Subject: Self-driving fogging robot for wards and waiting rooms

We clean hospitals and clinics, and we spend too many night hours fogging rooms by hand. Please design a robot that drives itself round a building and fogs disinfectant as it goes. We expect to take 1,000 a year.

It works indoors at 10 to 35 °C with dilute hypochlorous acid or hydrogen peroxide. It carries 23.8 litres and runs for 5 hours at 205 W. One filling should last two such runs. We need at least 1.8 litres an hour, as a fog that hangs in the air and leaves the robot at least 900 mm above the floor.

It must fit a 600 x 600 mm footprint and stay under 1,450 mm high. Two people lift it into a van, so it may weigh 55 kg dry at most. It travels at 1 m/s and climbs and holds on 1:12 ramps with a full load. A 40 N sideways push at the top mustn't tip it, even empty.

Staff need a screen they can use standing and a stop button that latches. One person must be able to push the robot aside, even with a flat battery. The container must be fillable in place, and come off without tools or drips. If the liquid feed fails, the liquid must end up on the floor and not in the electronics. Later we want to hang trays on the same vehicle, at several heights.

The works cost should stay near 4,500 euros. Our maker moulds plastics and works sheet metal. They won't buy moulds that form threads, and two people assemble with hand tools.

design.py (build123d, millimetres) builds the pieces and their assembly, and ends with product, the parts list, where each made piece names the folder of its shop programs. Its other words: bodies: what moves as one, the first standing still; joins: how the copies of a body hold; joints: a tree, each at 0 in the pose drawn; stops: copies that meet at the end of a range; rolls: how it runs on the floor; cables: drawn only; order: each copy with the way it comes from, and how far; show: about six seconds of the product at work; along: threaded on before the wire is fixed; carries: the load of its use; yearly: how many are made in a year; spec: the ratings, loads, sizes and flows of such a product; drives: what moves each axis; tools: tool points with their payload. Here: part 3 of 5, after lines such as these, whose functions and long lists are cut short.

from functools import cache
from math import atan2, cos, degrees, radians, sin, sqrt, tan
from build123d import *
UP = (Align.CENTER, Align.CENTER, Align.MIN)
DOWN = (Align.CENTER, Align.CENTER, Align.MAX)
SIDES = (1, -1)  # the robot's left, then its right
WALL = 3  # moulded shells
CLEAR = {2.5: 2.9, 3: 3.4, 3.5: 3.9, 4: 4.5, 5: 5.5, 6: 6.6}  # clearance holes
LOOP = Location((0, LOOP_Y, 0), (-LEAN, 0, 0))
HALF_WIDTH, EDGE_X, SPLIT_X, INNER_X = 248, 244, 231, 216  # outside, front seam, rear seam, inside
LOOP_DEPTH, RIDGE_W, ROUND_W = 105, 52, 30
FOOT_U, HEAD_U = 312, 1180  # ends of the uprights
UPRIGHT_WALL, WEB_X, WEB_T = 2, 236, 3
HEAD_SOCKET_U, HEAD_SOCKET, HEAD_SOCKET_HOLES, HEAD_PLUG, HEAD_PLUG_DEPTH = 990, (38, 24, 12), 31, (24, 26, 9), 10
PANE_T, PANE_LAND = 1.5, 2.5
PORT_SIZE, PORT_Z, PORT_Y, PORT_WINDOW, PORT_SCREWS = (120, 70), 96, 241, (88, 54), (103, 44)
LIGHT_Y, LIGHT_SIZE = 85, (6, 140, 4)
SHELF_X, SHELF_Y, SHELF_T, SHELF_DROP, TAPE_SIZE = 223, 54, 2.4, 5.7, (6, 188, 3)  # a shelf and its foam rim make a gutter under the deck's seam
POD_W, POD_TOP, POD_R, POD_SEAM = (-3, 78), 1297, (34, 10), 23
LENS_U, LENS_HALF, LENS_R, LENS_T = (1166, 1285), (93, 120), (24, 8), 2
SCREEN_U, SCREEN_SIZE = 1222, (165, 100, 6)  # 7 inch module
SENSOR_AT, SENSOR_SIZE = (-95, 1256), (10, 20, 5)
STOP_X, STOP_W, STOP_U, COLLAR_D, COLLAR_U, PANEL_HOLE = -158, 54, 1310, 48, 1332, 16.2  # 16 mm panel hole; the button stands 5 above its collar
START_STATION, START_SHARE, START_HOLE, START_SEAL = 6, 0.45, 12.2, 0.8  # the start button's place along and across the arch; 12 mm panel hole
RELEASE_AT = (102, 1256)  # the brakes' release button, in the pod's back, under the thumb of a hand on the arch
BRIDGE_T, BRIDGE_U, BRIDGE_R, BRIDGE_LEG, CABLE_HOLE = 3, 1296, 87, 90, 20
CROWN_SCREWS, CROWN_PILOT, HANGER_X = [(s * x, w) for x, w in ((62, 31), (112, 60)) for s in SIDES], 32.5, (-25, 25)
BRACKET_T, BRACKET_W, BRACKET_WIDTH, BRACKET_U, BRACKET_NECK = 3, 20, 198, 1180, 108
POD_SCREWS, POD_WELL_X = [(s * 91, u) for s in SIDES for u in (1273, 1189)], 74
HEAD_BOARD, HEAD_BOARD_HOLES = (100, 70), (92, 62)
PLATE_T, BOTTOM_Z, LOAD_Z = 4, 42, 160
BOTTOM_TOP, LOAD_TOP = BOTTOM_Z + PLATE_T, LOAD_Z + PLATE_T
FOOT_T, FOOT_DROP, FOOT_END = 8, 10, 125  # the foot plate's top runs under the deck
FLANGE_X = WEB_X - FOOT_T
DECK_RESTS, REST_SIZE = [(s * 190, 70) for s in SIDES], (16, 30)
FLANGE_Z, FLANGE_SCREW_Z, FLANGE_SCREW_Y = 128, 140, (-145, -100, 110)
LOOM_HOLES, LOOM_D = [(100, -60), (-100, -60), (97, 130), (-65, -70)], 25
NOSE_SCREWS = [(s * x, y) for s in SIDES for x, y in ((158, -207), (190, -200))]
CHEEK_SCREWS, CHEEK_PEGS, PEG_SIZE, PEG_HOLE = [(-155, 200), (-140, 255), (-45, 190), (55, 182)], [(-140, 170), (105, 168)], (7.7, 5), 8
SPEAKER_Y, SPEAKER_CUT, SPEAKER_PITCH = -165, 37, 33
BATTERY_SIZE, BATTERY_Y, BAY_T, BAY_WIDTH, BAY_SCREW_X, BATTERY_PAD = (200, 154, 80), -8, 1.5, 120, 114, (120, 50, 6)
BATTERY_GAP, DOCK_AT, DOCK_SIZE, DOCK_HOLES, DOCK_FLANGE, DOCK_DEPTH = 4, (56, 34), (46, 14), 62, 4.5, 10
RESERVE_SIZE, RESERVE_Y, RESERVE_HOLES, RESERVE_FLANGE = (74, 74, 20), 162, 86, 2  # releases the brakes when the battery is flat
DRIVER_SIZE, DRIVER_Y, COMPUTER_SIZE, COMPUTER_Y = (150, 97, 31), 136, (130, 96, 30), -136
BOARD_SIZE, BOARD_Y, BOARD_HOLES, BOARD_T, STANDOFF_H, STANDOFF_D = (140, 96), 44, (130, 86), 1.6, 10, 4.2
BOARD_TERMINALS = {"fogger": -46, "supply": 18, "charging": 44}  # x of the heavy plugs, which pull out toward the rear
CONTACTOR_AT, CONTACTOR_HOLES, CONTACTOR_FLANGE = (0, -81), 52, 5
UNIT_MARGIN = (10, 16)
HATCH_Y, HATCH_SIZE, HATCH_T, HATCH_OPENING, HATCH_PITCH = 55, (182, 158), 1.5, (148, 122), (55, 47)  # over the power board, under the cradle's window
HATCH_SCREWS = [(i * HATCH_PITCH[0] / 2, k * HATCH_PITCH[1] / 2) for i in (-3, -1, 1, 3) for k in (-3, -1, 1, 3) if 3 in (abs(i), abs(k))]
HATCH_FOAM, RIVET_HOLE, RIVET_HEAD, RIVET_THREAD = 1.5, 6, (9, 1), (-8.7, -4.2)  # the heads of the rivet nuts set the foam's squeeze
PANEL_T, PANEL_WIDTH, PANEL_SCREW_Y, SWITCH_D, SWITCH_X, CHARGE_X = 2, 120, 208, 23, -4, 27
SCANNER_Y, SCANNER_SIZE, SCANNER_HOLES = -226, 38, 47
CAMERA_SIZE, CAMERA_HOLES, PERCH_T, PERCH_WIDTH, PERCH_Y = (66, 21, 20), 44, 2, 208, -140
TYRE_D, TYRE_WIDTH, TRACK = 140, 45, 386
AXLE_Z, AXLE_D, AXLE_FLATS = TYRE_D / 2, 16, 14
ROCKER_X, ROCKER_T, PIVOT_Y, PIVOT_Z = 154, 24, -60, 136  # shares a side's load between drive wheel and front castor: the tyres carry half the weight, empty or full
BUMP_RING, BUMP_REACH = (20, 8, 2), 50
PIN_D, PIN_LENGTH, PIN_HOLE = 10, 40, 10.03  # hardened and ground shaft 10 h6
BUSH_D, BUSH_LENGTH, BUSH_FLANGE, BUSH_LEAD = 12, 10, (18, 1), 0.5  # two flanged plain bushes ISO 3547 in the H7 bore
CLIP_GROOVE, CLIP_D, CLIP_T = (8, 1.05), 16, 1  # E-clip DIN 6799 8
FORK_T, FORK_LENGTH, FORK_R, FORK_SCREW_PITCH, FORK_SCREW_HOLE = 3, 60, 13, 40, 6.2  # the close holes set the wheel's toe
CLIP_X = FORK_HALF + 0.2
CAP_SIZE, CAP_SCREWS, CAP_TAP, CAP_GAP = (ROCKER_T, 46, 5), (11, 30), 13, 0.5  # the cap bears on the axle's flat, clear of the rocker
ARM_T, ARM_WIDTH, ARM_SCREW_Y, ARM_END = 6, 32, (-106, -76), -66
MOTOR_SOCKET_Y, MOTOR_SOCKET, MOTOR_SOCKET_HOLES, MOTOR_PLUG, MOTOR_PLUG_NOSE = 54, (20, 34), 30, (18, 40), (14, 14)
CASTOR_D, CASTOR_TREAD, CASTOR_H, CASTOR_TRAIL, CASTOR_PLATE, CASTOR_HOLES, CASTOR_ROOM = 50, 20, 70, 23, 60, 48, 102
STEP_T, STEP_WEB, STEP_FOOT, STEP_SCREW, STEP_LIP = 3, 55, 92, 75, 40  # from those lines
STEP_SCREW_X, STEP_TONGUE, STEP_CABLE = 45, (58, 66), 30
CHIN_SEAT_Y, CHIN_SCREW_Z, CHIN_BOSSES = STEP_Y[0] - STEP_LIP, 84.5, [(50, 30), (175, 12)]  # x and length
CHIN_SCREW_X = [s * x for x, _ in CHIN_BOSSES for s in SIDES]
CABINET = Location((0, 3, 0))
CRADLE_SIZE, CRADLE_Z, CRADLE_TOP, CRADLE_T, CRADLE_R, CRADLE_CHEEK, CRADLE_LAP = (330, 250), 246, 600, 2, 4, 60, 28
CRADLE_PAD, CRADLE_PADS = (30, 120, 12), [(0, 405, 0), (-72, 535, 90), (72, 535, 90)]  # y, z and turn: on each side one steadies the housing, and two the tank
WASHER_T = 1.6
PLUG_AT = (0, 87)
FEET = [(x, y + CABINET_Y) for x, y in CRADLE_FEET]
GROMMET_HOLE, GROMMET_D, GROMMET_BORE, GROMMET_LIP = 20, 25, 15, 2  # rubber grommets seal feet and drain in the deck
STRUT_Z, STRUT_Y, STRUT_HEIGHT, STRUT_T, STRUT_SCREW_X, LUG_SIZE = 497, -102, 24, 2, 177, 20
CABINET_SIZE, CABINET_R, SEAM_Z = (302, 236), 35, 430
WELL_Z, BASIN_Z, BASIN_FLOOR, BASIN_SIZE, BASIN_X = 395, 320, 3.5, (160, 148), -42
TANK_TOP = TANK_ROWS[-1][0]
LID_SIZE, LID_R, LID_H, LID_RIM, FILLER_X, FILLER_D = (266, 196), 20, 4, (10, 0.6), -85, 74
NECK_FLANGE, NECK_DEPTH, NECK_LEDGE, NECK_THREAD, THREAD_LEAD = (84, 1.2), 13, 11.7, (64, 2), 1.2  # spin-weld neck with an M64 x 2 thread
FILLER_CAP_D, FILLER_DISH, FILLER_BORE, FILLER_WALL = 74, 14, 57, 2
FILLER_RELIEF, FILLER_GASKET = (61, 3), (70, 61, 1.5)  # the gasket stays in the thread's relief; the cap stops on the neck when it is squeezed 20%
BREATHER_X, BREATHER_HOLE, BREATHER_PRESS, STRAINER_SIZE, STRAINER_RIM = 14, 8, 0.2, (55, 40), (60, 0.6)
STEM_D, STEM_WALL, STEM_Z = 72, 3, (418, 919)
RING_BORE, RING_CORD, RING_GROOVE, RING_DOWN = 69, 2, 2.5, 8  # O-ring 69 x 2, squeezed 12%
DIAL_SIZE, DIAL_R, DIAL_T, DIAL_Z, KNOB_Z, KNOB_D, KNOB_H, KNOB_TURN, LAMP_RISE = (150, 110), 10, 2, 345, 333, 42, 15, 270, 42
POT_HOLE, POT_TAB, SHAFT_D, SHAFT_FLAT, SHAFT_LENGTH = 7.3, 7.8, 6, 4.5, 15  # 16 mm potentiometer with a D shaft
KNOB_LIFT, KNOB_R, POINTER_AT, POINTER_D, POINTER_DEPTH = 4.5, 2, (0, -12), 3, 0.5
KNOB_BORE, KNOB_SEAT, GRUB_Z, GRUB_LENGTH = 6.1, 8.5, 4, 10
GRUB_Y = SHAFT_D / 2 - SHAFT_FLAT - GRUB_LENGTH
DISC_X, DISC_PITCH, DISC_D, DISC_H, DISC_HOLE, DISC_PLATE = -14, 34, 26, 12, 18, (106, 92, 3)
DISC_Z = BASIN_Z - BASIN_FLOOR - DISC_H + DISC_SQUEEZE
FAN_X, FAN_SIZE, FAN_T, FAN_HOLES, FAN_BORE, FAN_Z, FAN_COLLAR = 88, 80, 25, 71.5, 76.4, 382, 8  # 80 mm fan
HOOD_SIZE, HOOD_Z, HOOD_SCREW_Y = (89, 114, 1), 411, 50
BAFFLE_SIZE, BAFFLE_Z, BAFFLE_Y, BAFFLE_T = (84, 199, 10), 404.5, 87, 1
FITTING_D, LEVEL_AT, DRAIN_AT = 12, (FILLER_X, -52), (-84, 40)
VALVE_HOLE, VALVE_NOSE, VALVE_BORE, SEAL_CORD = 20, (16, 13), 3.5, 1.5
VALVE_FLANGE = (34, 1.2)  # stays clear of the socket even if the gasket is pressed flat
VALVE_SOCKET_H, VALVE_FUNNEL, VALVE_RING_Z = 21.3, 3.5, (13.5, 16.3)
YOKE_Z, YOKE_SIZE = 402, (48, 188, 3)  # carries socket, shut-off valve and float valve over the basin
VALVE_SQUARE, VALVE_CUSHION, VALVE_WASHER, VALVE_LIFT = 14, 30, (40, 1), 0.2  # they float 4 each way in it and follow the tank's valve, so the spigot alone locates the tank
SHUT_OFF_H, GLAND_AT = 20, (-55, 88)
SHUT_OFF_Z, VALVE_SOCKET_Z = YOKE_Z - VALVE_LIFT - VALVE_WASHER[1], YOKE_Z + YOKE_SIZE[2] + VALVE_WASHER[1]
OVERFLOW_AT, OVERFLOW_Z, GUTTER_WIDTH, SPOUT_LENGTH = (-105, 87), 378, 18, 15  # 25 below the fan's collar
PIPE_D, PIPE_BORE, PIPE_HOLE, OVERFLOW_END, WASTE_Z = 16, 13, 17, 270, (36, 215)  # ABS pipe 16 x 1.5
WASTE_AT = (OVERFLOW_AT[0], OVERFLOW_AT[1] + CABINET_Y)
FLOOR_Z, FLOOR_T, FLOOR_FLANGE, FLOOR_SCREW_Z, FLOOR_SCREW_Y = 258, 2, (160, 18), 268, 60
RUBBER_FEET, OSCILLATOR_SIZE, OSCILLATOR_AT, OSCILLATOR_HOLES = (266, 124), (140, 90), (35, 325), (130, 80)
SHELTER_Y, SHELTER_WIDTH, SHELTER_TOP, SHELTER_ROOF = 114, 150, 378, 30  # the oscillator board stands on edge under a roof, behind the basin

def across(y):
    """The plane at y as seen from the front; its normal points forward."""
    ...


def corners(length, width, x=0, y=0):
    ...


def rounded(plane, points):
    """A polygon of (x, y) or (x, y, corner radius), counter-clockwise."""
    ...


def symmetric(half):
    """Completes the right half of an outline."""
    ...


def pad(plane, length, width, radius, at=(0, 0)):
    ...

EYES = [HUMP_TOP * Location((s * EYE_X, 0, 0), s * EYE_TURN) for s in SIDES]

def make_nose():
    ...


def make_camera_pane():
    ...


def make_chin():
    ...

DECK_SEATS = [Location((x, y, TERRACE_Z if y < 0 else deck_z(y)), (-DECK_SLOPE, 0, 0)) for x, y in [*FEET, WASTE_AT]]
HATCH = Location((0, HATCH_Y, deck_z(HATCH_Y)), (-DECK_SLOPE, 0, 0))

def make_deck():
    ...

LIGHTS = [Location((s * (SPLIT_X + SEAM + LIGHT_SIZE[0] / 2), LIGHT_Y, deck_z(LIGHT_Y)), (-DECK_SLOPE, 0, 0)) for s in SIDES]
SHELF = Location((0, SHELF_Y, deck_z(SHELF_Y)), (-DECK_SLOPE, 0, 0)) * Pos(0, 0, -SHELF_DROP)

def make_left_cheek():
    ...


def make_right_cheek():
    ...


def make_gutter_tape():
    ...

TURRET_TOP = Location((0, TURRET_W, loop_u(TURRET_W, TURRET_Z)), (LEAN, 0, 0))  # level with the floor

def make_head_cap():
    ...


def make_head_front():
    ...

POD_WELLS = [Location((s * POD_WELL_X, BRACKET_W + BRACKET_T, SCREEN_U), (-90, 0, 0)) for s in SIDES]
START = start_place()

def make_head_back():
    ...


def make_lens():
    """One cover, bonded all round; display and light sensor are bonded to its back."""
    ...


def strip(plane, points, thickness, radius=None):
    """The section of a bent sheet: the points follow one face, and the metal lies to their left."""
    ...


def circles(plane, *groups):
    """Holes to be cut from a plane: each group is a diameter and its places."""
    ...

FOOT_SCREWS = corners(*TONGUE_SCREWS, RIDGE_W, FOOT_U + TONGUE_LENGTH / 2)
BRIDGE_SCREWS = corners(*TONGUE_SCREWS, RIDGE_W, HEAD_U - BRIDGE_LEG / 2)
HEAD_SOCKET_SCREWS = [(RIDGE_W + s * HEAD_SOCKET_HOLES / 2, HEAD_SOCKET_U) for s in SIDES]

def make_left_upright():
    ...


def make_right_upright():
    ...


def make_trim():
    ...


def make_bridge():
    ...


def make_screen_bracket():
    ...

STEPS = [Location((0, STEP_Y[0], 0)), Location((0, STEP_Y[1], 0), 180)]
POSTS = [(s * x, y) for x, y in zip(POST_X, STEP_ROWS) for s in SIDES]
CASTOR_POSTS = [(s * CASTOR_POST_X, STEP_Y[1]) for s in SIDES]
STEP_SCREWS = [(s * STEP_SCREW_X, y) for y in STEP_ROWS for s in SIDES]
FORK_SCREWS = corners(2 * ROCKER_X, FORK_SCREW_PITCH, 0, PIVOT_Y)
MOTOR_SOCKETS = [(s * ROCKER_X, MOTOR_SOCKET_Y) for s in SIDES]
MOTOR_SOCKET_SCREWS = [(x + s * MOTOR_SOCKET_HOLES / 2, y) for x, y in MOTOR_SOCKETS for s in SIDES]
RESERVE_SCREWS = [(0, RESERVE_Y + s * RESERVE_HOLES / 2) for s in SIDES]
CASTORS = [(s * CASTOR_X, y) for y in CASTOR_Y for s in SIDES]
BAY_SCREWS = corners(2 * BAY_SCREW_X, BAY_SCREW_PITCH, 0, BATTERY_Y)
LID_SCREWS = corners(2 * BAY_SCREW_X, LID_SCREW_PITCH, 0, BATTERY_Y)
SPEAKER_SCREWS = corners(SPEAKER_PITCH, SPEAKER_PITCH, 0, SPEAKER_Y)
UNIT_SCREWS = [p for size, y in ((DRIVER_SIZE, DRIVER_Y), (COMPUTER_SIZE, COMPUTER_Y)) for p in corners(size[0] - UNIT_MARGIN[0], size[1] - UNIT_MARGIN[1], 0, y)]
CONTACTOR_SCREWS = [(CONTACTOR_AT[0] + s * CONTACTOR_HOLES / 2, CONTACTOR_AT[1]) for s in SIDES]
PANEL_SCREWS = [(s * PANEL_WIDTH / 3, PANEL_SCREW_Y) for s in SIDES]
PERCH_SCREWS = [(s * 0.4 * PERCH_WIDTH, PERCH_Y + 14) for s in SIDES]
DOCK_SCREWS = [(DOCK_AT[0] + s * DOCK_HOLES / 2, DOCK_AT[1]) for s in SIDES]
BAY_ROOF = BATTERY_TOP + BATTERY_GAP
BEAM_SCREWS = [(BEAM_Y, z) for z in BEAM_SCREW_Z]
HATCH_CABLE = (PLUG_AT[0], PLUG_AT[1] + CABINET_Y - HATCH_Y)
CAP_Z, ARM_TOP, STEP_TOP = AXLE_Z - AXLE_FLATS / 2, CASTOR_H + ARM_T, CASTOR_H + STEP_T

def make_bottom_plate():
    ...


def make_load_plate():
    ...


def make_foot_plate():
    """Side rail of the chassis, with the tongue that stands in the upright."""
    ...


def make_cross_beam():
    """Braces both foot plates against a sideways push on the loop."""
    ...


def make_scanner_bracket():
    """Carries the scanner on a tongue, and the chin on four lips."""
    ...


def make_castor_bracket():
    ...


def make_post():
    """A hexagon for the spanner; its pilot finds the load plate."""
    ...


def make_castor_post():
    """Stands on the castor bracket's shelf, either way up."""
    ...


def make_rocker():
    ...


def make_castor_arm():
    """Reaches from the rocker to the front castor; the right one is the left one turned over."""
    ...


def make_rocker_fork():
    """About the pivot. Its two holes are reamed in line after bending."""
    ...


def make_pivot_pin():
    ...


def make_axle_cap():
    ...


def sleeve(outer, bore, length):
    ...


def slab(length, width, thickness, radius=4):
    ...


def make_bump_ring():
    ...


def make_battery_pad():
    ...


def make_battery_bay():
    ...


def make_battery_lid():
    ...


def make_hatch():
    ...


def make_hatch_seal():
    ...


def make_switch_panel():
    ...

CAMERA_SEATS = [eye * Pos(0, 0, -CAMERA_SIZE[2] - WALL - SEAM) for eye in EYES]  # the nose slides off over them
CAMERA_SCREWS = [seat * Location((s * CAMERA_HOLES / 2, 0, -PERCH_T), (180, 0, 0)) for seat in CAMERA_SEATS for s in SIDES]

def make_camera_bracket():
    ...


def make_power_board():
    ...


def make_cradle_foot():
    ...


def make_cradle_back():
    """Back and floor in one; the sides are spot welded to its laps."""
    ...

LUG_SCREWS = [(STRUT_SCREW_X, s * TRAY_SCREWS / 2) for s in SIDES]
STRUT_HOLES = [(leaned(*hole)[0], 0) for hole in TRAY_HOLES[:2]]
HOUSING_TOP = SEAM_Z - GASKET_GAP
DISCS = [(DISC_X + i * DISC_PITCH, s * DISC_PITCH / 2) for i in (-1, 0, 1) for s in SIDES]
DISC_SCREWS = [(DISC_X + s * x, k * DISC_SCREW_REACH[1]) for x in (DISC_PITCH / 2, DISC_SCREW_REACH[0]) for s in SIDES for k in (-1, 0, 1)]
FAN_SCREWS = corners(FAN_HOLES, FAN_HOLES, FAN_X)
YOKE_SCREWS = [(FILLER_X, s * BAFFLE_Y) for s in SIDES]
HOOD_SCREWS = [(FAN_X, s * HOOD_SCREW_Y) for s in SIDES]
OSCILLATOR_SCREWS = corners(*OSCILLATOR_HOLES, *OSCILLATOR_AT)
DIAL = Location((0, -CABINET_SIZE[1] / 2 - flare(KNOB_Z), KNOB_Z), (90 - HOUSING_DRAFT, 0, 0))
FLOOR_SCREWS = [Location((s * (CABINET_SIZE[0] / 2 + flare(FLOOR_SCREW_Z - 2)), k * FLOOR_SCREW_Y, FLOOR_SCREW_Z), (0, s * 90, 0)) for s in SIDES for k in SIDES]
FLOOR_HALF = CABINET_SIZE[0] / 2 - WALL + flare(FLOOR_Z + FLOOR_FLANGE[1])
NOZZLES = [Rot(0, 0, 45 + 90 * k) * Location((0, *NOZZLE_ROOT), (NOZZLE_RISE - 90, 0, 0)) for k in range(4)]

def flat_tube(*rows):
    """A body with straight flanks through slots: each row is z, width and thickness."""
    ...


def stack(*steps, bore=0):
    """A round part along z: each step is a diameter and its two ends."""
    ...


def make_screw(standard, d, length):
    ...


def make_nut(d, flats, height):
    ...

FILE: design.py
def make_grommet(hole, panel):
    """A flanged sleeve with two barbed fingers."""
    r = hole / 2 - 0.1
    with BuildPart() as grommet:
        add(stack((2 * r, -4, panel), (hole + 4, panel, panel + 1.5)))
        extrude(rounded(Plane.XZ, symmetric([(r - 0.5, -4), (r + 0.5, -0.1)])), 2, both=True)
        Hole(hole / 2 - 1.5)
        with Locations([(0, s * 2.4, panel - 0.5) for s in SIDES]):
            Box(2 * hole, 1, 2 * hole, align=DOWN, mode=Mode.SUBTRACT)
    return grommet.part


def make_rivet_nut():
    """As set, with its neck folded behind the wall."""
    with BuildPart() as nut:
        add(stack((RIVET_HEAD[0], 0, RIVET_HEAD[1]), (RIVET_HOLE, -WALL, 0), (8.1, RIVET_THREAD[1], -WALL), bore=4.7))
        add(stack((5.9, *RIVET_THREAD), bore=4))
    return nut.part


def make_rubber_grommet(panel):
    return stack((GROMMET_D, 0, GROMMET_LIP), (GROMMET_HOLE, -panel, 0), (GROMMET_D, -panel - GROMMET_LIP, -panel), bore=GROMMET_BORE)


def make_hatch_grommet():
    """Its skin is pierced for the cable."""
    with BuildPart() as grommet:
        add(make_rubber_grommet(HATCH_T))
        add(stack((GROMMET_BORE, 1.2, GROMMET_LIP), bore=7.4))
    return grommet.part


def make_bush():
    """Pressed in, its bore comes to E10."""
    flange, thickness = BUSH_FLANGE
    with BuildPart() as bush:
        add(stack((flange, 0, thickness), (BUSH_D, thickness - BUSH_LENGTH, 0)))
        chamfer(bush.edges().sort_by(Axis.Z)[0], BUSH_LEAD)
        Hole(PIN_D / 2)
    return bush.part


def make_rod_clip():
    """Open toward -x."""
    with BuildPart() as clip:
        add(sleeve(CLIP_D, CLIP_GROOVE[0], CLIP_T))
        Box(CLIP_D, 0.85 * CLIP_GROOVE[0], CLIP_T, align=(Align.MAX, Align.CENTER, Align.MIN), mode=Mode.SUBTRACT)
    return clip.part


def make_standoff():
    return sleeve(STANDOFF_D, 3, STANDOFF_H)


# Hub motor: its axis is z, which points away from the robot.
RIM_D, MAGNET_D, STATOR_D, HUB_BEARING, HUB_BEARING_Z = 116, 97, 96, (30, 17, 7), (-23, 14)  # bearings 6903
AXLE_END = ROCKER_X - ROCKER_T / 2 - TRACK / 2


def make_hub_stator():
    with BuildPart() as stator:
        add(stack((AXLE_D, AXLE_END, -27), (HUB_BEARING[1], -27, 21), (21, -16, 14)))
        with Locations([(0, s * (AXLE_FLATS / 2 + 1), AXLE_END) for s in SIDES]):
            Box(AXLE_D, 2, ROCKER_T, align=UP, mode=Mode.SUBTRACT)
        with BuildSketch():
            Circle(30)
            with PolarLocations(38, 27):
                Rectangle(18, 4)
            with PolarLocations(STATOR_D / 2 - 1.3, 27):
                Rectangle(2, 9)
        extrude(amount=9, both=True)
    return stator.part


def make_hub_winding():
    with BuildPart() as winding:
        add(stack((88, -12, 12), bore=62))
        with BuildSketch():
            with PolarLocations(38, 27):
                Rectangle(18, 4)
        extrude(amount=9, both=True, mode=Mode.SUBTRACT)
        with BuildSketch():
            with PolarLocations(40, 27, 180 / 27):
                Rectangle(12, 1)
        extrude(amount=12, both=True, mode=Mode.SUBTRACT)
    return winding.part


def make_hub_encoder():
    with BuildPart() as board:
        with BuildSketch(Plane.XY.offset(-12)):
            SlotArc(Edge.make_circle(38, start_angle=45, end_angle=135), 12)
        extrude(amount=-BOARD_T)
    return board.part


def make_hub_brake():
    """Magnet and armature on the axle: without current, its springs press the armature on the lining in the cover."""
    with BuildPart() as brake:
        add(stack((60, -15, -9), bore=21))
        add(stack((STATOR_D, -17.3, -15), bore=40))
    return brake.part


def make_hub_rotor():
    half, seat = TYRE_WIDTH / 2, HUB_BEARING[0] / 2
    section = [(MAGNET_D / 2 + 3, 4 - half), (RIM_D / 2, 4 - half), (RIM_D / 2, half, 2), (seat + 8, half), (seat + 4, half + 2), (0, half + 2), (0, 22),
               (seat - 2, 22), (seat - 2, 21), (seat, 21), (seat, 14), (seat + 4, 14), (seat + 5, half - 3), (MAGNET_D / 2 + 3, half - 3)]
    with BuildPart() as rotor:
        revolve(rounded(Plane.XZ, section), Axis.Z)
        with BuildSketch():  # magnets
            with PolarLocations(MAGNET_D / 2 + 2, 30):
                Rectangle(4, 9)
        extrude(amount=10, both=True)
    return rotor.part


def make_hub_cover():
    half = TYRE_WIDTH / 2
    with BuildPart() as cover:
        add(stack((RIM_D, 1 - half, 4 - half), (HUB_BEARING[0] + 8, -24, -16), bore=HUB_BEARING[0]))
        with BuildSketch(Plane.XY.offset(1 - half)):  # screw heads
            with PolarLocations(RIM_D / 2 - 3.5, 6):
                Circle(2.7)
        extrude(amount=-1.5)
    return cover.part


def make_tyre():
    with BuildPart() as tyre:
        Cylinder(TYRE_D / 2, TYRE_WIDTH)
        fillet(tyre.edges().filter_by(GeomType.CIRCLE), 9)
        Hole(RIM_D / 2)
        for z in (-8, 0, 8):
            add(stack((TYRE_D + 1, z - 1, z + 1), bore=TYRE_D - 3), mode=Mode.SUBTRACT)
    return tyre.part


def make_castor_plate():
    with BuildPart() as plate:
        extrude(pad(Plane.XY, CASTOR_PLATE, CASTOR_PLATE, 5), -2)
        with GridLocations(CASTOR_HOLES, CASTOR_HOLES, 2, 2):
            Hole(3.1)
        add(stack((36, -5.8, -2), (8, -12.2, -5.8), (12, -14, -12.2)))  # ball race and king pin
    return plate.part


CASTOR_AXLE = Location((0, CASTOR_TRAIL, CASTOR_D / 2 - CASTOR_H), (0, 90, 0))


def make_castor_fork():
    gap, crown = CASTOR_TREAD + 5, -10
    with BuildPart() as fork:
        extrude(strip(Plane.XZ, symmetric([(gap / 2 + 2, -CASTOR_H), (gap / 2 + 2, crown)]), 2, 3), CASTOR_D, both=True)
        y, z = CASTOR_AXLE.position.Y, CASTOR_AXLE.position.Z
        extrude(rounded(Plane.YZ, [(-20, crown), (-20, crown - 8), (y - 3, z - 8, 8), (y + 10, z - 8, 7), (20, crown)]), gap, both=True, mode=Mode.INTERSECT)
        add(stack((40, crown, -6)))
        Cylinder(4.1, 30, mode=Mode.SUBTRACT)
        add(CASTOR_AXLE * stack((10, -gap / 2 - 5, -gap / 2 - 2), (6, -gap / 2 - 2, gap / 2 + 2), (10, gap / 2 + 2, gap / 2 + 5)))
    return fork.part


def make_castor_wheel():
    with BuildPart() as wheel:
        Cylinder(CASTOR_D / 2, CASTOR_TREAD)
        fillet(wheel.edges().filter_by(GeomType.CIRCLE), 4)
        with Locations([(0, 0, s * CASTOR_TREAD / 2) for s in SIDES]):
            Cylinder(CASTOR_D / 3, 8, mode=Mode.SUBTRACT)
        Cylinder(7.4, CASTOR_TREAD + 4.6)
        Hole(3.1)
    return wheel.part


def make_finned_unit(length, width, height):
    """Motor driver or computer: a flanged case with cooling fins, and sockets at both long sides."""
    with BuildPart() as unit:
        Box(length, width, 3, align=UP)
        with GridLocations(length - UNIT_MARGIN[0], width - UNIT_MARGIN[1], 2, 2):
            Hole(CLEAR[3] / 2)
        Box(length - 22, width - 12, height, align=UP)
        with Locations((0, 0, height)):
            with GridLocations(8, 0, int(length / 8) - 4, 1):
                Box(4, width, 10, mode=Mode.SUBTRACT)
        with Locations((0, 0, 14)):
            with GridLocations(26, 0, 4, 1):
                Box(20, width, 12)
    return unit.part


def make_module(size, holes):
    """A bought circuit board with its heat sink and a row of sockets at each end."""
    with BuildPart() as module:
        Box(*size, BOARD_T, align=UP)
        with GridLocations(*holes, 2, 2):
            Hole(1.6)
        Box(0.45 * size[0], 0.6 * size[1], 0.2 * size[1], align=UP)
        with Locations((0, 0, 0.2 * size[1])):
            with GridLocations(6, 0, int(size[0] / 15), 1):
                Box(3.5, size[1], 0.25 * size[1], mode=Mode.SUBTRACT)
        with GridLocations(size[0] - 10, 15, 2, 3):
            Box(10, 12, 9, align=UP)
    return module.part


def make_battery():
    with BuildPart() as battery:
        extrude(pad(Plane.XY, *BATTERY_SIZE[:2], 5, (0, BATTERY_Y)), BATTERY_SIZE[2])
        extrude(pad(Plane.XY.offset(BATTERY_SIZE[2]), *DOCK_SIZE, 2, DOCK_AT), -DOCK_DEPTH - 1, mode=Mode.SUBTRACT)
    return battery.part

def make_battery_dock():
    with BuildPart() as dock:
        extrude(pad(Plane.XY, DOCK_HOLES + 10, DOCK_SIZE[1] + 4, 4), DOCK_FLANGE)
        with GridLocations(DOCK_HOLES, 0, 2, 1):
            Hole(CLEAR[4] / 2)
        extrude(pad(Plane.XY.offset(-BAY_T - BATTERY_GAP - DOCK_DEPTH), *DOCK_SIZE, 2), 39)
        chamfer(dock.faces().sort_by(Axis.Z)[0].edges(), 1.5)
    return dock.part


def make_reserve_battery():
    with BuildPart() as battery:
        add(slab(*RESERVE_SIZE))
        extrude(pad(Plane.XY, RESERVE_SIZE[0] + 6, RESERVE_HOLES + 10, 6), -RESERVE_FLANGE)
        with GridLocations(0, RESERVE_HOLES, 1, 2):
            Hole(CLEAR[3] / 2)
    return battery.part


def motor_plug_nose():
    """A flat keys it."""
    d, length = MOTOR_PLUG_NOSE
    with BuildPart() as nose:
        Cylinder(d / 2, length, align=DOWN)
        chamfer(nose.edges().sort_by(Axis.Z)[0], 0.5)
        split(bisect_by=Plane.YZ.offset(d / 2 - 1), keep=Keep.BOTTOM)
    return nose.part


def make_motor_socket():
    (d, height), nose = MOTOR_SOCKET, motor_plug_nose()
    with BuildPart() as socket:
        extrude(pad(Plane.XY, MOTOR_SOCKET_HOLES + 8, d + 2, 4), 3)
        with GridLocations(MOTOR_SOCKET_HOLES, 0, 2, 1):
            Hole(CLEAR[3] / 2)
        Cylinder(d / 2, height, align=UP)
        with Locations((0, 0, height)):
            add(nose, mode=Mode.SUBTRACT)
    return socket.part


def make_motor_plug():
    d, length = MOTOR_PLUG
    with BuildPart() as plug:
        add([motor_plug_nose(), stack((d, 0, length - 12), (11, 0, length))])
    return plug.part


def make_head_socket():
    """Lies on the upright's web, with its mouth toward +y and a window for the plug's latch."""
    width, length, height = HEAD_SOCKET
    with BuildPart() as socket:
        Box(width, length, height, align=UP)
        with Locations((0, length / 2, height / 2)):
            Box(HEAD_PLUG[0] + 0.1, 2 * HEAD_PLUG_DEPTH, HEAD_PLUG[2] + 0.1, mode=Mode.SUBTRACT)
        with Locations((0, length / 2 - HEAD_PLUG_DEPTH / 2, 0)):
            Box(6, 4.2, height, mode=Mode.SUBTRACT)
        extrude(circles(Plane.XY, (3, [(s * HEAD_SOCKET_HOLES / 2, 0) for s in SIDES])), 8, mode=Mode.SUBTRACT)
    return socket.part


def make_head_plug():
    """From the floor of its socket along +y, with a barb on its latch."""
    face, middle = -HEAD_PLUG[2] / 2, HEAD_PLUG_DEPTH / 2
    with BuildPart() as plug:
        Box(*HEAD_PLUG, align=(Align.CENTER, Align.MIN, Align.CENTER))
        extrude(pad(Plane.XY.offset(face), 7, 40, 0.5), 2.4, mode=Mode.SUBTRACT)
        latch = [(1, face), (middle - 2, face), (middle + 2, face - 0.6), (middle + 2, face), (21, face), (21, face + 1.2), (1, face + 1.2)]
        extrude(rounded(Plane.YZ, latch), 2.5, both=True)
    return plug.part


def make_cable_clamp():
    """Holds a 7 mm cable along x, 10 above its foot."""
    with BuildPart() as clamp:
        Box(16, 16, 2, align=UP)
        extrude(pad(Plane.YZ, 10, 14, 3, (0, 8)), 3, both=True)
        extrude(circles(Plane.YZ, (7, [(0, 10)])), 3, both=True, mode=Mode.SUBTRACT)
    return clamp.part


def make_contactor():
    with BuildPart() as contactor:
        extrude(pad(Plane.XY, CONTACTOR_HOLES + 12, 16, 5), CONTACTOR_FLANGE)
        with GridLocations(CONTACTOR_HOLES, 0, 2, 1):
            Hole(2)
        extrude(pad(Plane.XY, 38, 34, 4), 34)
    return contactor.part


def make_scanner():
    with BuildPart() as scanner:
        extrude(pad(Plane.XY, SCANNER_HOLES + 8, 9, 4), 3)
        with GridLocations(SCANNER_HOLES, 0, 2, 1):
            Hole(CLEAR[3] / 2)
        extrude(pad(Plane.XY, SCANNER_SIZE, SCANNER_SIZE, 6), 17)
        add(stack((SCANNER_SIZE - 2, 17, 34)))
    return scanner.part


def make_depth_camera():
    with BuildPart() as camera:
        extrude(pad(Plane.XY, *CAMERA_SIZE[:2], 7.5), CAMERA_SIZE[2])
        extrude(circles(Plane.XY.offset(CAMERA_SIZE[2]), (10, [(-21, 0), (21, 0)]), (7, [(-4, 0), (8, 0)])), -1, mode=Mode.SUBTRACT)
        extrude(circles(Plane.XY, (3, [(s * CAMERA_HOLES / 2, 0) for s in SIDES])), 6, mode=Mode.SUBTRACT)
    return camera.part


def make_display():
    with BuildPart() as display:
        Box(*SCREEN_SIZE, align=DOWN)
    return display.part


def make_speaker():
    with BuildPart() as speaker:
        extrude(pad(Plane.XY, 40, 40, 3.5), 1)
        with GridLocations(SPEAKER_PITCH, SPEAKER_PITCH, 2, 2):
            Hole(1.6)
        Cone(11, SPEAKER_CUT / 2 - 0.5, 8, align=DOWN)
        add(stack((30, -18, -8)))
        with Locations((0, 0, 1)):
            Cone(6, 16, 6, align=DOWN, mode=Mode.SUBTRACT)
    return speaker.part


def make_stop_body():
    with BuildPart() as body:
        add(stack((20, 0, 5), (16, -12, 0), (15, -28, -12)))
        with Locations((0, 0, 5)):
            Cylinder(5.05, 12, align=DOWN, mode=Mode.SUBTRACT)
    return body.part


def make_stop_head():
    with BuildPart() as head:
        add(stack((10, -3, 13), (30, 13, 27)))
        fillet(head.edges().sort_by(Axis.Z)[-1], 6)
    return head.part


def make_button_body():
    with BuildPart() as body:
        add(stack((14, 0, 1.5), (12, -10, 0), (9, -13, -10)))
        add(stack((9.1, -4, 1.5)), mode=Mode.SUBTRACT)
    return body.part


def make_button_head():
    return stack((9, -2.5, 3.5))


def make_button_ring():
    return sleeve(14, 12, START_SEAL)


def make_button_nut():
    return make_nut(12, 14, 3)


def make_main_switch():
    with BuildPart() as switch:
        add(stack((SWITCH_D, -17, 0), (26, 0, 2.2)))
        with Locations(Location((0, 0, 2.2), (10, 0, 0))):
            Cylinder(9.6, 4)
        extrude(rounded(Plane.XZ, symmetric([(SWITCH_D / 2 - 0.5, -9), (SWITCH_D / 2 + 0.5, -PANEL_T - 0.1)])), 2, both=True)  # snap wings
        with Locations([(0, s * 3.5, -17) for s in SIDES]):
            Box(6.3, 0.8, 8, align=DOWN)
    return switch.part


def make_socket():
    with BuildPart() as socket:
        add(stack((16, -7.5, 11.5), (19, -2.5, 0), (10, -12, -7.5)))
        with Locations((0, 0, 1)):
            Cylinder(6.6, 11, align=UP, mode=Mode.SUBTRACT)
    return socket.part


def make_plug():
    with BuildPart() as plug:
        add(stack((19, 3.5, 10.5), bore=16))
        add(stack((12.9, 0, 10.5), (19, 10.5, 14), (17, 14, 30), (12, 30, 39)))
    return plug.part


def make_pot_body():
    with BuildPart() as body:
        add(stack((7, 0, 7), bore=SHAFT_D + 0.1))
        add(stack((16.5, -8.5, 0)))
        with Locations((POT_TAB, 0, 0)):
            Box(1, 2, 3)
        with Locations((0, -12, -2)):
            Box(14, 11, 1.2)
    return body.part


def make_pot_shaft():
    with BuildPart() as shaft:
        Cylinder(SHAFT_D / 2, SHAFT_LENGTH, align=UP)
        with Locations((0, -SHAFT_FLAT, SHAFT_LENGTH)):
            Box(SHAFT_D, SHAFT_D, 7, align=DOWN, mode=Mode.SUBTRACT)
    return shaft.part


def make_set_screw():
    with BuildPart() as screw:
        Cylinder(2, GRUB_LENGTH, align=DOWN)
        chamfer(screw.edges().sort_by(Axis.Z)[0], 0.5)
        with BuildSketch():
            RegularPolygon(1, 6, major_radius=False)
        extrude(amount=-3.5, mode=Mode.SUBTRACT)
    return screw.part


def make_o_ring(bore, cord):
    with BuildPart() as ring:
        Torus((bore + cord) / 2, cord / 2)
    return ring.part


def make_tank_valve():
    """Its flange is spin-welded under the tank; a bar above the seat guides the poppet and takes its spring."""
    with BuildPart() as valve:
        add(stack((VALVE_NOSE[0], -VALVE_NOSE[1], -VALVE_FLANGE[1]), (VALVE_FLANGE[0], -VALVE_FLANGE[1], 0), (VALVE_HOLE, 0, 14)))
        chamfer(valve.edges().sort_by(Axis.Z)[0], 1.5)
        add(stack((11, -VALVE_NOSE[1], -1), (15, -1, 14)), mode=Mode.SUBTRACT)
        with Locations((0, 0, 1)):
            Box(12, 2 * VALVE_HOLE, 14, align=UP, mode=Mode.SUBTRACT)
        with Locations((0, 0, 14)):
            Box(VALVE_HOLE - 1.5, 6, 3, align=DOWN)
            Hole(1.6)
    return valve.part


def make_valve_poppet():
    return stack((3, -10, 1), (13, 1, 3), (3, 3, 18))


def make_valve_socket():
    """Screws on the shut-off valve as its nut; its funnel finds the tank's valve, which shuts before its nose leaves the upper O-ring."""
    bore = VALVE_NOSE[0] + 0.4
    with BuildPart() as socket:
        add(make_nut(FITTING_D, 22, 6))
        add(stack((27, 6, VALVE_SOCKET_H), bore=FITTING_D))
        add(stack((bore, 9, VALVE_SOCKET_H)), mode=Mode.SUBTRACT)
        chamfer(socket.faces().sort_by(Axis.Z)[-1].inner_wires()[0].edges(), VALVE_FUNNEL)
        add(stack(*[(VALVE_NOSE[0] + 1.6 * SEAL_CORD, z - 1, z + 1) for z in VALVE_RING_Z]), mode=Mode.SUBTRACT)
        with Locations((0, 0, 8)):
            Box(VALVE_NOSE[0], 2, 1.5, align=UP)
            Cylinder(1, 6, align=UP)
    return socket.part


VALVE_NECK = VALVE_SOCKET_Z - SHUT_OFF_Z


def make_shut_off_valve():
    """Shut without current. A square neck passes the yoke, the float valve screws in below, and the potted coil lies toward +y."""
    with BuildPart() as valve:
        extrude(pad(Plane.XY, 26, 26, 4), -SHUT_OFF_H)
        extrude(pad(across(13), 22, SHUT_OFF_H - 2, 3, (0, -SHUT_OFF_H / 2)), -30)
        extrude(pad(Plane.XY, VALVE_SQUARE, VALVE_SQUARE, 2), VALVE_NECK)
        add(stack((FITTING_D, VALVE_NECK, VALVE_NECK + 7)))
        add(stack((FITTING_D, -SHUT_OFF_H, 8 - SHUT_OFF_H)), mode=Mode.SUBTRACT)
        Hole(VALVE_BORE / 2)
    return valve.part


def make_gland():
    with BuildPart() as gland:
        add(make_nut(FITTING_D, 15, 3.5))
        add(stack((FITTING_D, -8, 5.5), (16.8, 5.5, 22), bore=3.2))
    return gland.part


def make_filler_neck():
    """Its flange is spin-welded on the tank. Inside lie the gasket's seat, the thread, and a ledge for the strainer."""
    with BuildPart() as neck:
        add(stack((NECK_FLANGE[0], 0, NECK_FLANGE[1]), (FILLER_D, -NECK_DEPTH, 0), bore=STRAINER_SIZE[0] + 1))
        add(stack((FILLER_GASKET[0] + 2, 0, NECK_FLANGE[1]), (NECK_THREAD[0], -NECK_LEDGE, 0)), mode=Mode.SUBTRACT)
    return neck.part


def make_duckbill():
    with BuildPart() as valve:
        add(sleeve(PIPE_D + 3, PIPE_D - 0.4, 10))
        add(flat_tube((-18, PIPE_D + 2, 6), (0, PIPE_D + 2.4, PIPE_D + 2)))
        add(flat_tube((-18, PIPE_D, 4), (0, PIPE_BORE + 0.4, PIPE_BORE)), mode=Mode.SUBTRACT)
    return valve.part


def make_tundish():
    """Its socket's floor lies at z = 0."""
    socket, bore = PIPE_D / 2 + 0.05, PIPE_BORE / 2
    section = [(socket, -16), (socket + 2, -16), (socket + 2, 1), (20, 14), (20, 27), (18, 27), (18, 15), (bore, 1), (bore, 0), (socket, 0)]
    with BuildPart() as tundish:
        revolve(rounded(Plane.XZ, section), Axis.Z)
    return tundish.part


def make_lamp():
    with BuildPart() as lamp:
        add(stack((5.8, -1, 0), (5, 0, 7.6), (3, -6, -1)))
        fillet(lamp.edges().sort_by(Axis.Z)[-1], 2.4)
    return lamp.part


def make_fan_frame():
    with BuildPart() as frame:
        extrude(pad(Plane.XY, FAN_SIZE, FAN_SIZE, 4), FAN_T)
        extrude(circles(Plane.XY, (FAN_BORE, [(0, 0)]), (4.3, corners(FAN_HOLES, FAN_HOLES))), FAN_T, mode=Mode.SUBTRACT)
        with PolarLocations(FAN_SIZE / 4, 4):
            Box(FAN_SIZE / 2 - 1, 4, 3, align=UP)
        add(stack((35, 0, 3), (28, 3, 20)))
    return frame.part


def make_fan_rotor():
    with BuildPart() as rotor:
        add(stack((35, 4, FAN_T - 1)))
        with Locations([Rot(0, 0, k * 360 / 7) * Location((26, 0, 14), (40, 0, 0)) for k in range(7)]):
            Box(21, 22, 1.2)
        Cylinder(14.1, 20.2, align=UP, mode=Mode.SUBTRACT)
    return rotor.part


def make_strainer():
    d, depth = STRAINER_SIZE
    with BuildPart() as strainer:
        add(stack((STRAINER_RIM[0], 0, STRAINER_RIM[1]), (d, -depth, 0)))
        add(stack((d - 1, 0.5 - depth, STRAINER_RIM[1])), mode=Mode.SUBTRACT)
        with GridLocations(6, 0, 7, 1):
            Box(1, 34, 2 * depth, mode=Mode.SUBTRACT)
    return strainer.part


# ---------------------------------------------------------------- Places of all copies

HERE, OVER = Location(), Rot(180, 0, 0)


def upon(z, points, frame=HERE):
    return [frame * Pos(x, y, z) for x, y in points]


def under(z, points, frame=HERE):
    return [place * OVER for place in upon(z, points, frame)]


def beside(x, points, frame=HERE, way=1):
    """On both sides of the robot, pointing outward (1) or inward (-1)."""
    return [frame * Location((s * x, y, z), (0, way * s * 90, 0)) for s in SIDES for y, z in points]


def behind(y, points, frame=HERE):
    return [frame * Location((x, y, z), (-90, 0, 0)) for x, z in points]


def lifted(places, z):
    return [place * Pos(0, 0, z) for place in places]


def both_sides(z, frame=HERE):
    return [frame * Location((0, 0, z), (0, turn, 0)) for turn in (0, 180)]


HUBS = [Plane((s * TRACK / 2, 0, AXLE_Z), x_dir=(0, s, 0), z_dir=(s, 0, 0)).location for s in SIDES]
ROCKERS = [(s * ROCKER_X, 0) for s in SIDES]
PIVOTS = [Plane((s * ROCKER_X, PIVOT_Y, PIVOT_Z), x_dir=(0, 0, -1), z_dir=(s, 0, 0)).location for s in SIDES]
PIVOT_ENDS = [pivot * end for pivot in PIVOTS for end in (HERE, OVER)]  # outward and inward, on each side
HEAD_SOCKETS = [LOOP * Plane((s * WEB_X, RIDGE_W, HEAD_SOCKET_U), x_dir=(0, -s, 0), z_dir=(-s, 0, 0)).location for s in SIDES]
BUTTONS = {"Start": LOOP * START, "Release": behind(POD_W[1], [RELEASE_AT], LOOP)[0]}
FILLER = CABINET * Pos(FILLER_X, 0, 0)
FILLER_TOP = TANK_TOP + NECK_FLANGE[1] + WALL
STOP = LOOP * Pos(STOP_X, STOP_W, STOP_U)
POT = CABINET * DIAL * Pos(0, 0, -WALL)
SOCKETS = behind(PORT_Y - WALL - PANEL_T, [(CHARGE_X, PORT_Z)]) + under(FLOOR_Z + FLOOR_T, [PLUG_AT], CABINET)
STANDOFFS = upon(LOAD_Z, corners(*BOARD_HOLES, 0, BOARD_Y)) + behind(BRACKET_W, corners(*HEAD_BOARD_HOLES, 0, SCREEN_U), LOOP)
STANDOFFS += [place * OVER for place in behind(SHELTER_Y, OSCILLATOR_SCREWS, CABINET)]
FLANGE_SCREWS = [(y, FLANGE_SCREW_Z) for y in FLANGE_SCREW_Y]
CASTOR_SCREWS = [p for at in CASTORS for p in corners(CASTOR_HOLES, CASTOR_HOLES, *at)]
HANGERS = [(x, RIDGE_W) for x in HANGER_X]
KNOB = CABINET * DIAL * Pos(0, 0, KNOB_LIFT)
FOGGER_LEAD_X, FOGGER_LEAD_Y, CLAMP_RISE = BOARD_TERMINALS["fogger"], 165, 10

PLACES = {
    **dict.fromkeys(["Nose", "Chin", "Deck", "Left cheek", "Right cheek", "Bottom plate", "Load plate", "Cross beam", "Battery bay", "Switch panel", "Camera bracket"], [HERE]),
    **dict.fromkeys(["Head cap", "Head front", "Head back", "Lens", "Left upright", "Right upright", "Bridge", "Screen bracket"], [LOOP]),
    **dict.fromkeys(["Cradle back", "Housing", "Housing floor", "Tank", "Nozzle hub"], [CABINET]),
    **dict.fromkeys(["Hub stator", "Hub winding", "Hub encoder", "Hub brake", "Hub brake lining", "Hub rotor", "Hub cover", "Tyre"], HUBS),
    **dict.fromkeys(["Hub bearing inner ring", "Hub bearing outer ring"], [hub * Pos(0, 0, z) for hub in HUBS for z in HUB_BEARING_Z]),
    **dict.fromkeys(["Castor plate", "Castor fork"], upon(CASTOR_H, CASTORS)),
    **dict.fromkeys(["Fan frame", "Fan rotor"], under(FAN_Z, [(FAN_X, 0)], CABINET)),
    **dict.fromkeys(["Strut", "Cradle lug"], both_sides(STRUT_Z)),
    **dict.fromkeys(["Stop button body", "Stop button head"], [STOP]),
    **dict.fromkeys(["Potentiometer body", "Potentiometer shaft"], [POT]),
    "Castor wheel": [place * CASTOR_AXLE for place in upon(CASTOR_H, CASTORS)],
    "Scanner bracket": STEPS[:1],
    "Castor bracket": STEPS[1:],
    "Post": upon(BOTTOM_TOP + STEP_T, POSTS),
    "Castor post": upon(STEP_TOP, CASTOR_POSTS),
    "Rocker": upon(0, ROCKERS),
    "Castor arm": both_sides(CASTOR_H + ARM_T / 2),
    "Rocker fork": [Pos(pivot.position) for pivot in PIVOTS],
    "Pivot pin": PIVOTS,
    "Axle cap": under(CAP_Z, ROCKERS),
    "Bush": lifted(PIVOT_ENDS, ROCKER_T / 2),
    "Rod clip": lifted(PIVOT_ENDS, CLIP_X),
    "Post bolt": upon(LOAD_TOP, POSTS + CASTOR_POSTS),
    "Bump ring": under(LOAD_Z, corners(2 * ROCKER_X, 2 * BUMP_REACH, 0, PIVOT_Y)),
    "Motor socket": under(LOAD_Z, MOTOR_SOCKETS),
    "Motor plug": under(LOAD_Z - MOTOR_SOCKET[1], MOTOR_SOCKETS),
    "Foot plate": [Pos(s * (FLANGE_X + FOOT_T / 2), 0, 0) for s in SIDES],
    "Deck rest": upon(LOAD_TOP, DECK_RESTS),
    "Cable clamp": [place * Rot(0, 0, 90) for place in under(LOAD_Z, [(s * ROCKER_X, 125) for s in SIDES]) + upon(LOAD_TOP, [(PLUG_AT[0], 126)])],
    "Rivet nut": upon(0, HATCH_SCREWS, HATCH),
    "Hatch seal": [HATCH],
    "Hatch": lifted([HATCH], RIVET_HEAD[1]),
    "Hatch grommet": upon(RIVET_HEAD[1] + HATCH_T, [HATCH_CABLE], HATCH),
    "Battery": [Pos(0, 0, BOTTOM_Z)],
    "Battery dock": upon(BAY_ROOF + BAY_T, [DOCK_AT]),
    "Battery pad": [Pos(0, BATTERY_Y, BAY_ROOF - BATTERY_PAD[2])],
    "Battery lid": [Pos(0, 0, BOTTOM_Z)],
    "Reserve battery": [Pos(0, RESERVE_Y, BOTTOM_Z)],
    "Speaker": under(BOTTOM_Z, [(0, SPEAKER_Y)]),
    "Motor driver": under(LOAD_Z, [(0, DRIVER_Y)]),
    "Computer": under(LOAD_Z, [(0, COMPUTER_Y)]),
    "Contactor": upon(LOAD_TOP, [CONTACTOR_AT]),
    "Power board": [Pos(0, BOARD_Y, LOAD_Z + STANDOFF_H)],
    "Scanner": [Pos(0, SCANNER_Y, STEP_TOP)],
    "Depth camera": CAMERA_SEATS,
    "Main switch": behind(PORT_Y - WALL, [(SWITCH_X, PORT_Z)]),
    "Charging socket": SOCKETS[:1],
    "Fogger socket": SOCKETS[1:],
    "Fogger plug": lifted(SOCKETS[1:], 1),
    "Panel nut": lifted(SOCKETS[:1], PANEL_T) + lifted(SOCKETS[1:], FLOOR_T) + lifted([STOP * OVER, LOOP * TURRET_TOP * OVER], WALL),
    "Light bar": lifted(LIGHTS, -LIGHT_SIZE[2]),
    "Loom grommet": upon(LOAD_Z, LOOM_HOLES),
    "Lead grommet": under(BRIDGE_U, [(0, RIDGE_W)], LOOP) + [step * Pos(0, STEP_CABLE, CASTOR_H) for step in STEPS],
    "Standoff": STANDOFFS,
    "Clinch nut M6": under(LOAD_Z, FEET) + beside(FLANGE_X - PLATE_T, FLANGE_SCREWS, way=-1)
    + upon(BOTTOM_TOP + STEP_T, STEP_SCREWS) + upon(STEP_TOP, CASTOR_SCREWS[8:]) + under(LOAD_Z - FORK_T, FORK_SCREWS),
    "Clinch nut M5": beside(WEB_X - BRIDGE_T, BRIDGE_SCREWS, LOOP, -1),
    "Clinch nut M4": lifted([LOOP * well * OVER for well in POD_WELLS], BRACKET_T) + upon(BRIDGE_U, HANGERS, LOOP) + under(BAY_ROOF, DOCK_SCREWS)
    + [place * OVER for place in behind(PORT_Y - WALL - PANEL_T, corners(*PORT_SCREWS, 0, PORT_Z))]
    + [place for side in both_sides(STRUT_Z) for place in behind(STRUT_Y + STRUT_T, LUG_SCREWS, side)]
    + beside(FLOOR_HALF - FLOOR_T, [(s * FLOOR_SCREW_Y, FLOOR_SCREW_Z) for s in SIDES], CABINET, -1),
    "Trim": both_sides((FOOT_U + HEAD_U) / 2, LOOP),
    "Display": [place * OVER for place in behind(POD_W[0] + LENS_T, [(0, SCREEN_U)], LOOP)],
    "Light sensor": behind(POD_W[0] + LENS_T, [SENSOR_AT], LOOP),
    **{f"{name} button {part}": [seat * place] for name, seat in BUTTONS.items() for part, place in
       (("body", Pos(0, 0, START_SEAL - 0.2)), ("head", Pos(0, 0, START_SEAL - 0.2)), ("ring", Pos(0, 0, -0.2)), ("nut", OVER * Pos(0, 0, WALL)))},
    "Head socket": HEAD_SOCKETS,
    "Head plug": [socket * Pos(0, HEAD_SOCKET[1] / 2 - HEAD_PLUG_DEPTH, HEAD_SOCKET[2] / 2) for socket in HEAD_SOCKETS],
    "Camera pane": lifted(EYES, -PANE_T),
    "Deck grommet": DECK_SEATS,
    "Gutter tape": upon(0, [(s * (SHELF_X + TAPE_SIZE[0] / 2), 0) for s in SIDES], SHELF),
    "Head board": behind(BRACKET_W + STANDOFF_H, [(0, SCREEN_U)], LOOP),
    "Ceiling camera": [LOOP * TURRET_TOP],
    "Cradle foot": upon(LOAD_TOP, FEET),
    "Cradle side": both_sides((CRADLE_Z + CRADLE_TOP) / 2, CABINET),
    "Cradle pad": [CABINET * Location((s * (CRADLE_SIZE[0] / 2 - CRADLE_T), y, z), (0, -s * 90, turn)) for s in SIDES for y, z, turn in CRADLE_PADS],
    "Rubber foot": upon(FLOOR_Z, corners(*RUBBER_FEET), CABINET),
    "Oscillator board": [place * OVER for place in behind(SHELTER_Y - STANDOFF_H, [OSCILLATOR_AT], CABINET)],
    "Piezo disc": upon(DISC_Z, DISCS, CABINET),
    "Disc plate": lifted([CABINET], DISC_Z),
    "Thermal cut-out": under(DISC_Z - DISC_PLATE[2], [(DISC_X, 0)], CABINET),
    **dict.fromkeys(["Tank valve", "Tank valve poppet"], lifted([FILLER], SEAM_Z)),
    "Valve yoke": lifted([CABINET], YOKE_Z),
    "Valve washer": [FILLER * Pos(0, 0, z) for z in (SHUT_OFF_Z, YOKE_Z + YOKE_SIZE[2])],
    "Valve cushion": lifted([FILLER], YOKE_Z),
    "Valve socket": lifted([FILLER], VALVE_SOCKET_Z),
    "Valve ring": [FILLER * Pos(0, 0, VALVE_SOCKET_Z + z) for z in VALVE_RING_Z],
    "Shut-off valve": lifted([FILLER], SHUT_OFF_Z),
    "Float valve": lifted([FILLER], SHUT_OFF_Z - SHUT_OFF_H),
    "Valve gland": under(WELL_Z - WALL, [GLAND_AT], CABINET),
    "Gland nut": upon(WELL_Z, [GLAND_AT], CABINET),
    "Fan hood": lifted([CABINET], HOOD_Z),
    **dict.fromkeys(["Overflow pipe", "Duckbill"], upon(OVERFLOW_END, [OVERFLOW_AT], CABINET)),
    "Waste pipe": upon(WASTE_Z[0], [WASTE_AT]),
    "Tundish": upon(WASTE_Z[1], [WASTE_AT]),
    "Level switch": upon(BASIN_Z, [LEVEL_AT], CABINET),
    "Drain valve": upon(BASIN_Z - BASIN_FLOOR, [DRAIN_AT], CABINET),
    "Bulkhead nut": under(BASIN_Z - BASIN_FLOOR, [LEVEL_AT], CABINET) + upon(BASIN_Z, [DRAIN_AT], CABINET),
    "Baffle": lifted([CABINET], BAFFLE_Z),
    "Gasket": lifted([CABINET], HOUSING_TOP),
    "Grip": [CABINET, CABINET * Rot(0, 0, 180)],
    "Stem": lifted([CABINET], STEM_Z[0]),
    "Strainer": lifted([FILLER], TANK_TOP - NECK_LEDGE),
    **dict.fromkeys(["Filler neck", "Filler gasket"], lifted([FILLER], TANK_TOP)),
    "Lid": lifted([CABINET], TANK_TOP),
    "Filler cap": lifted([FILLER], FILLER_TOP),
    "Breather": upon(FILLER_TOP - FILLER_DISH + FILLER_WALL, [(BREATHER_X, 0)], FILLER),
    "Nozzle": [CABINET * place for place in NOZZLES],
    "Dial": [CABINET * DIAL],
    "Potentiometer nut": [CABINET * DIAL],
    "Knob": [KNOB],
    "Set screw": [KNOB * Location((0, GRUB_Y, GRUB_Z), (90, 0, 0))],
    "Stem ring": lifted([CABINET], STEM_Z[1] - RING_DOWN),
    "Cradle washer": upon(CRADLE_Z + CRADLE_T, FEET),
    "Lamp": [POT * Pos(0, LAMP_RISE, 0)],
}

SCREWS = {  # standard, diameter, length, places; the machine screws carry a locking patch
    "Chassis screw": ("ISO7380", 6, 16, under(BOTTOM_Z, POSTS) + under(CASTOR_H, CASTOR_POSTS)),
    "Bracket screw": ("ISO7380", 6, 12, under(BOTTOM_Z, STEP_SCREWS)),
    "Castor screw": ("ISO7380", 6, 10, under(CASTOR_H - 2, CASTOR_SCREWS)),
    "Fork screw": ("ISO7380", 6, 12, upon(LOAD_TOP, FORK_SCREWS)),
    "Arm screw": ("ISO4762", 6, 16, under(CASTOR_H, [(x, y) for x, _ in ROCKERS for y in ARM_SCREW_Y])),
    "Axle screw": ("ISO4762", 5, 16, under(CAP_Z - CAP_SIZE[2], [p for at in ROCKERS for p in corners(*CAP_SCREWS, *at)])),
    "Battery screw": ("ISO7380", 4, 6, upon(BOTTOM_TOP + BAY_T, BAY_SCREWS) + under(BOTTOM_Z - BAY_T, LID_SCREWS)),
    "Speaker screw": ("ISO7380", 3, 6, under(BOTTOM_Z - 1, SPEAKER_SCREWS)),
    "Unit screw": ("ISO4762", 3, 8, under(LOAD_Z - 3, UNIT_SCREWS)),
    "Socket screw": ("ISO4762", 3, 8, under(LOAD_Z - 3, MOTOR_SOCKET_SCREWS) + beside(WEB_X + WEB_T, HEAD_SOCKET_SCREWS, LOOP)),
    "Reserve screw": ("ISO7380", 3, 6, under(BOTTOM_Z - RESERVE_FLANGE, RESERVE_SCREWS)),
    "Scanner screw": ("ISO7380", 3, 6, upon(STEP_TOP + 3, [(s * SCANNER_HOLES / 2, SCANNER_Y) for s in SIDES])),

    "Camera screw": ("ISO7380", 3, 6, CAMERA_SCREWS),
    "Board screw": ("ISO7380", 3, 6, lifted(STANDOFFS, STANDOFF_H + BOARD_T)),
    "Flange screw": ("ISO7380", 4, 8, upon(BAY_ROOF + BAY_T + DOCK_FLANGE, DOCK_SCREWS) + under(LOAD_Z, CONTACTOR_SCREWS)),
    "Plate screw": ("ISO7380", 4, 6, upon(LOAD_TOP + PANEL_T, PANEL_SCREWS) + upon(LOAD_TOP + PERCH_T, PERCH_SCREWS)),
    "Rail screw": ("ISO7380", 6, 16, beside(WEB_X, FLANGE_SCREWS)),
    "Beam screw": ("ISO7380", 6, 20, beside(WEB_X, BEAM_SCREWS)),
    "Upright screw": ("ISO7380", 6, 10, beside(WEB_X + WEB_T, FOOT_SCREWS, LOOP)),
    "Bridge screw": ("ISO7380", 5, 8, beside(WEB_X + WEB_T, BRIDGE_SCREWS, LOOP)),
    "Deck screw": ("ISO7380", 4, 8, behind(PORT_Y, corners(*PORT_SCREWS, 0, PORT_Z))),
    "Hatch screw": ("ISO7380", 4, 12, upon(RIVET_HEAD[1] + HATCH_T, HATCH_SCREWS, HATCH)),
    "Hanger screw": ("ISO7380", 4, 8, under(BRIDGE_U - BRIDGE_T - BRACKET_T, HANGERS, LOOP)),
    "Pod screw": ("ISO7380", 4, 8, lifted([LOOP * well for well in POD_WELLS], WALL)),
    "Strut screw": ("ISO7380", 4, 8, beside(INNER_X - STRUT_T, [(y, STRUT_Z) for y, _ in STRUT_HOLES], way=-1)),
    "Lug screw": ("ISO7380", 4, 6, [place * OVER for side in both_sides(STRUT_Z) for place in behind(STRUT_Y - STRUT_T, LUG_SCREWS, side)]),
    "Cradle bolt": ("ISO4762", 6, 100, upon(CRADLE_Z + CRADLE_T + WASHER_T, FEET)),
    "Nose screw": ("TAPPING", 3.5, 13, under(LOAD_Z, NOSE_SCREWS)),
    "Chin screw": ("TAPPING", 3.5, 13, behind(CHIN_SEAT_Y + STEP_T, [(x, CHIN_SCREW_Z) for x in CHIN_SCREW_X])),
    "Cheek screw": ("TAPPING", 3.5, 16, beside(FLANGE_X, CHEEK_SCREWS, way=-1)),
    "Head screw": ("TAPPING", 3.5, 13, under(BRIDGE_U - BRIDGE_T, CROWN_SCREWS, LOOP) + behind(BRACKET_W + BRACKET_T, POD_SCREWS, LOOP)),
    "Disc screw": ("TAPPING", 3.5, 13, under(DISC_Z - DISC_PLATE[2], DISC_SCREWS, CABINET)),
    "Fan screw": ("TAPPING", 3.5, 32, under(FAN_Z - FAN_T, FAN_SCREWS, CABINET)),
    "Baffle screw": ("TAPPING", 3.5, 9.5, upon(BAFFLE_Z + BAFFLE_T, [(0, s * BAFFLE_Y) for s in SIDES], CABINET) + upon(YOKE_Z + YOKE_SIZE[2], YOKE_SCREWS, CABINET)
                     + upon(HOOD_Z + HOOD_SIZE[2], HOOD_SCREWS, CABINET)),
    "Floor screw": ("ISO7380", 4, 8, [CABINET * place for place in FLOOR_SCREWS]),
}
PLACES.update({name: row[3] for name, row in SCREWS.items()})


def placed(name, piece):
    return [place * piece for place in PLACES[name]]


def screws(name):
    return placed(name, make_screw(*SCREWS[name][:3]))


def copies(name, *numbers):
    """The names of some copies of a piece, or of all."""
    return [f"{name}-{n}" for n in numbers or range(1, len(PLACES[name]) + 1)]


if __name__ == "__main__":
    assembly = Compound(children=[
        *placed("Nose", make_nose()),  # Nose
        *placed("Camera pane", make_camera_pane()),  # Camera pane
        *placed("Chin", make_chin()),  # Chin
        *placed("Deck", make_deck()),  # Deck
        *placed("Left cheek", make_left_cheek()),  # Left cheek
        *placed("Right cheek", make_right_cheek()),  # Right cheek
        *placed("Gutter tape", make_gutter_tape()),  # Gutter tape
        *placed("Head cap", make_head_cap()),  # Head cap
        *placed("Head front", make_head_front()),  # Head front
        *placed("Head back", make_head_back()),  # Head back
        *placed("Lens", make_lens()),  # Lens
        *placed("Left upright", make_left_upright()),  # Left upright
        *placed("Right upright", make_right_upright()),  # Right upright
        *placed("Trim", make_trim()),  # Trim
        *placed("Bridge", make_bridge()),  # Bridge
        *placed("Screen bracket", make_screen_bracket()),  # Screen bracket
        *placed("Bottom plate", make_bottom_plate()),  # Bottom plate
        *placed("Load plate", make_load_plate()),  # Load plate
        *placed("Foot plate", make_foot_plate()),  # Foot plate
        *placed("Cross beam", make_cross_beam()),  # Cross beam
        *placed("Scanner bracket", make_scanner_bracket()),  # Scanner bracket
        *placed("Castor bracket", make_castor_bracket()),  # Castor bracket
        *placed("Post", make_post()),  # Post
        *placed("Castor post", make_castor_post()),  # Castor post
        *placed("Rocker", make_rocker()),  # Rocker
        *placed("Castor arm", make_castor_arm()),  # Castor arm
        *placed("Rocker fork", make_rocker_fork()),  # Rocker fork
        *placed("Pivot pin", make_pivot_pin()),  # Pivot pin
        *placed("Axle cap", make_axle_cap()),  # Axle cap
        *placed("Bump ring", make_bump_ring()),  # Bump ring
        *placed("Battery bay", make_battery_bay()),  # Battery bay
        *placed("Battery lid", make_battery_lid()),  # Battery lid
        *placed("Battery pad", make_battery_pad()),  # Battery pad
        *placed("Hatch", make_hatch()),  # Hatch
        *placed("Hatch seal", make_hatch_seal()),  # Hatch seal
        *placed("Switch panel", make_switch_panel()),  # Switch panel
        *placed("Camera bracket", make_camera_bracket()),  # Camera bracket
        *placed("Power board", make_power_board()),  # Power board
        *placed("Cradle foot", make_cradle_foot()),  # Cradle foot
        *placed("Cradle back", make_cradle_back()),  # Cradle back
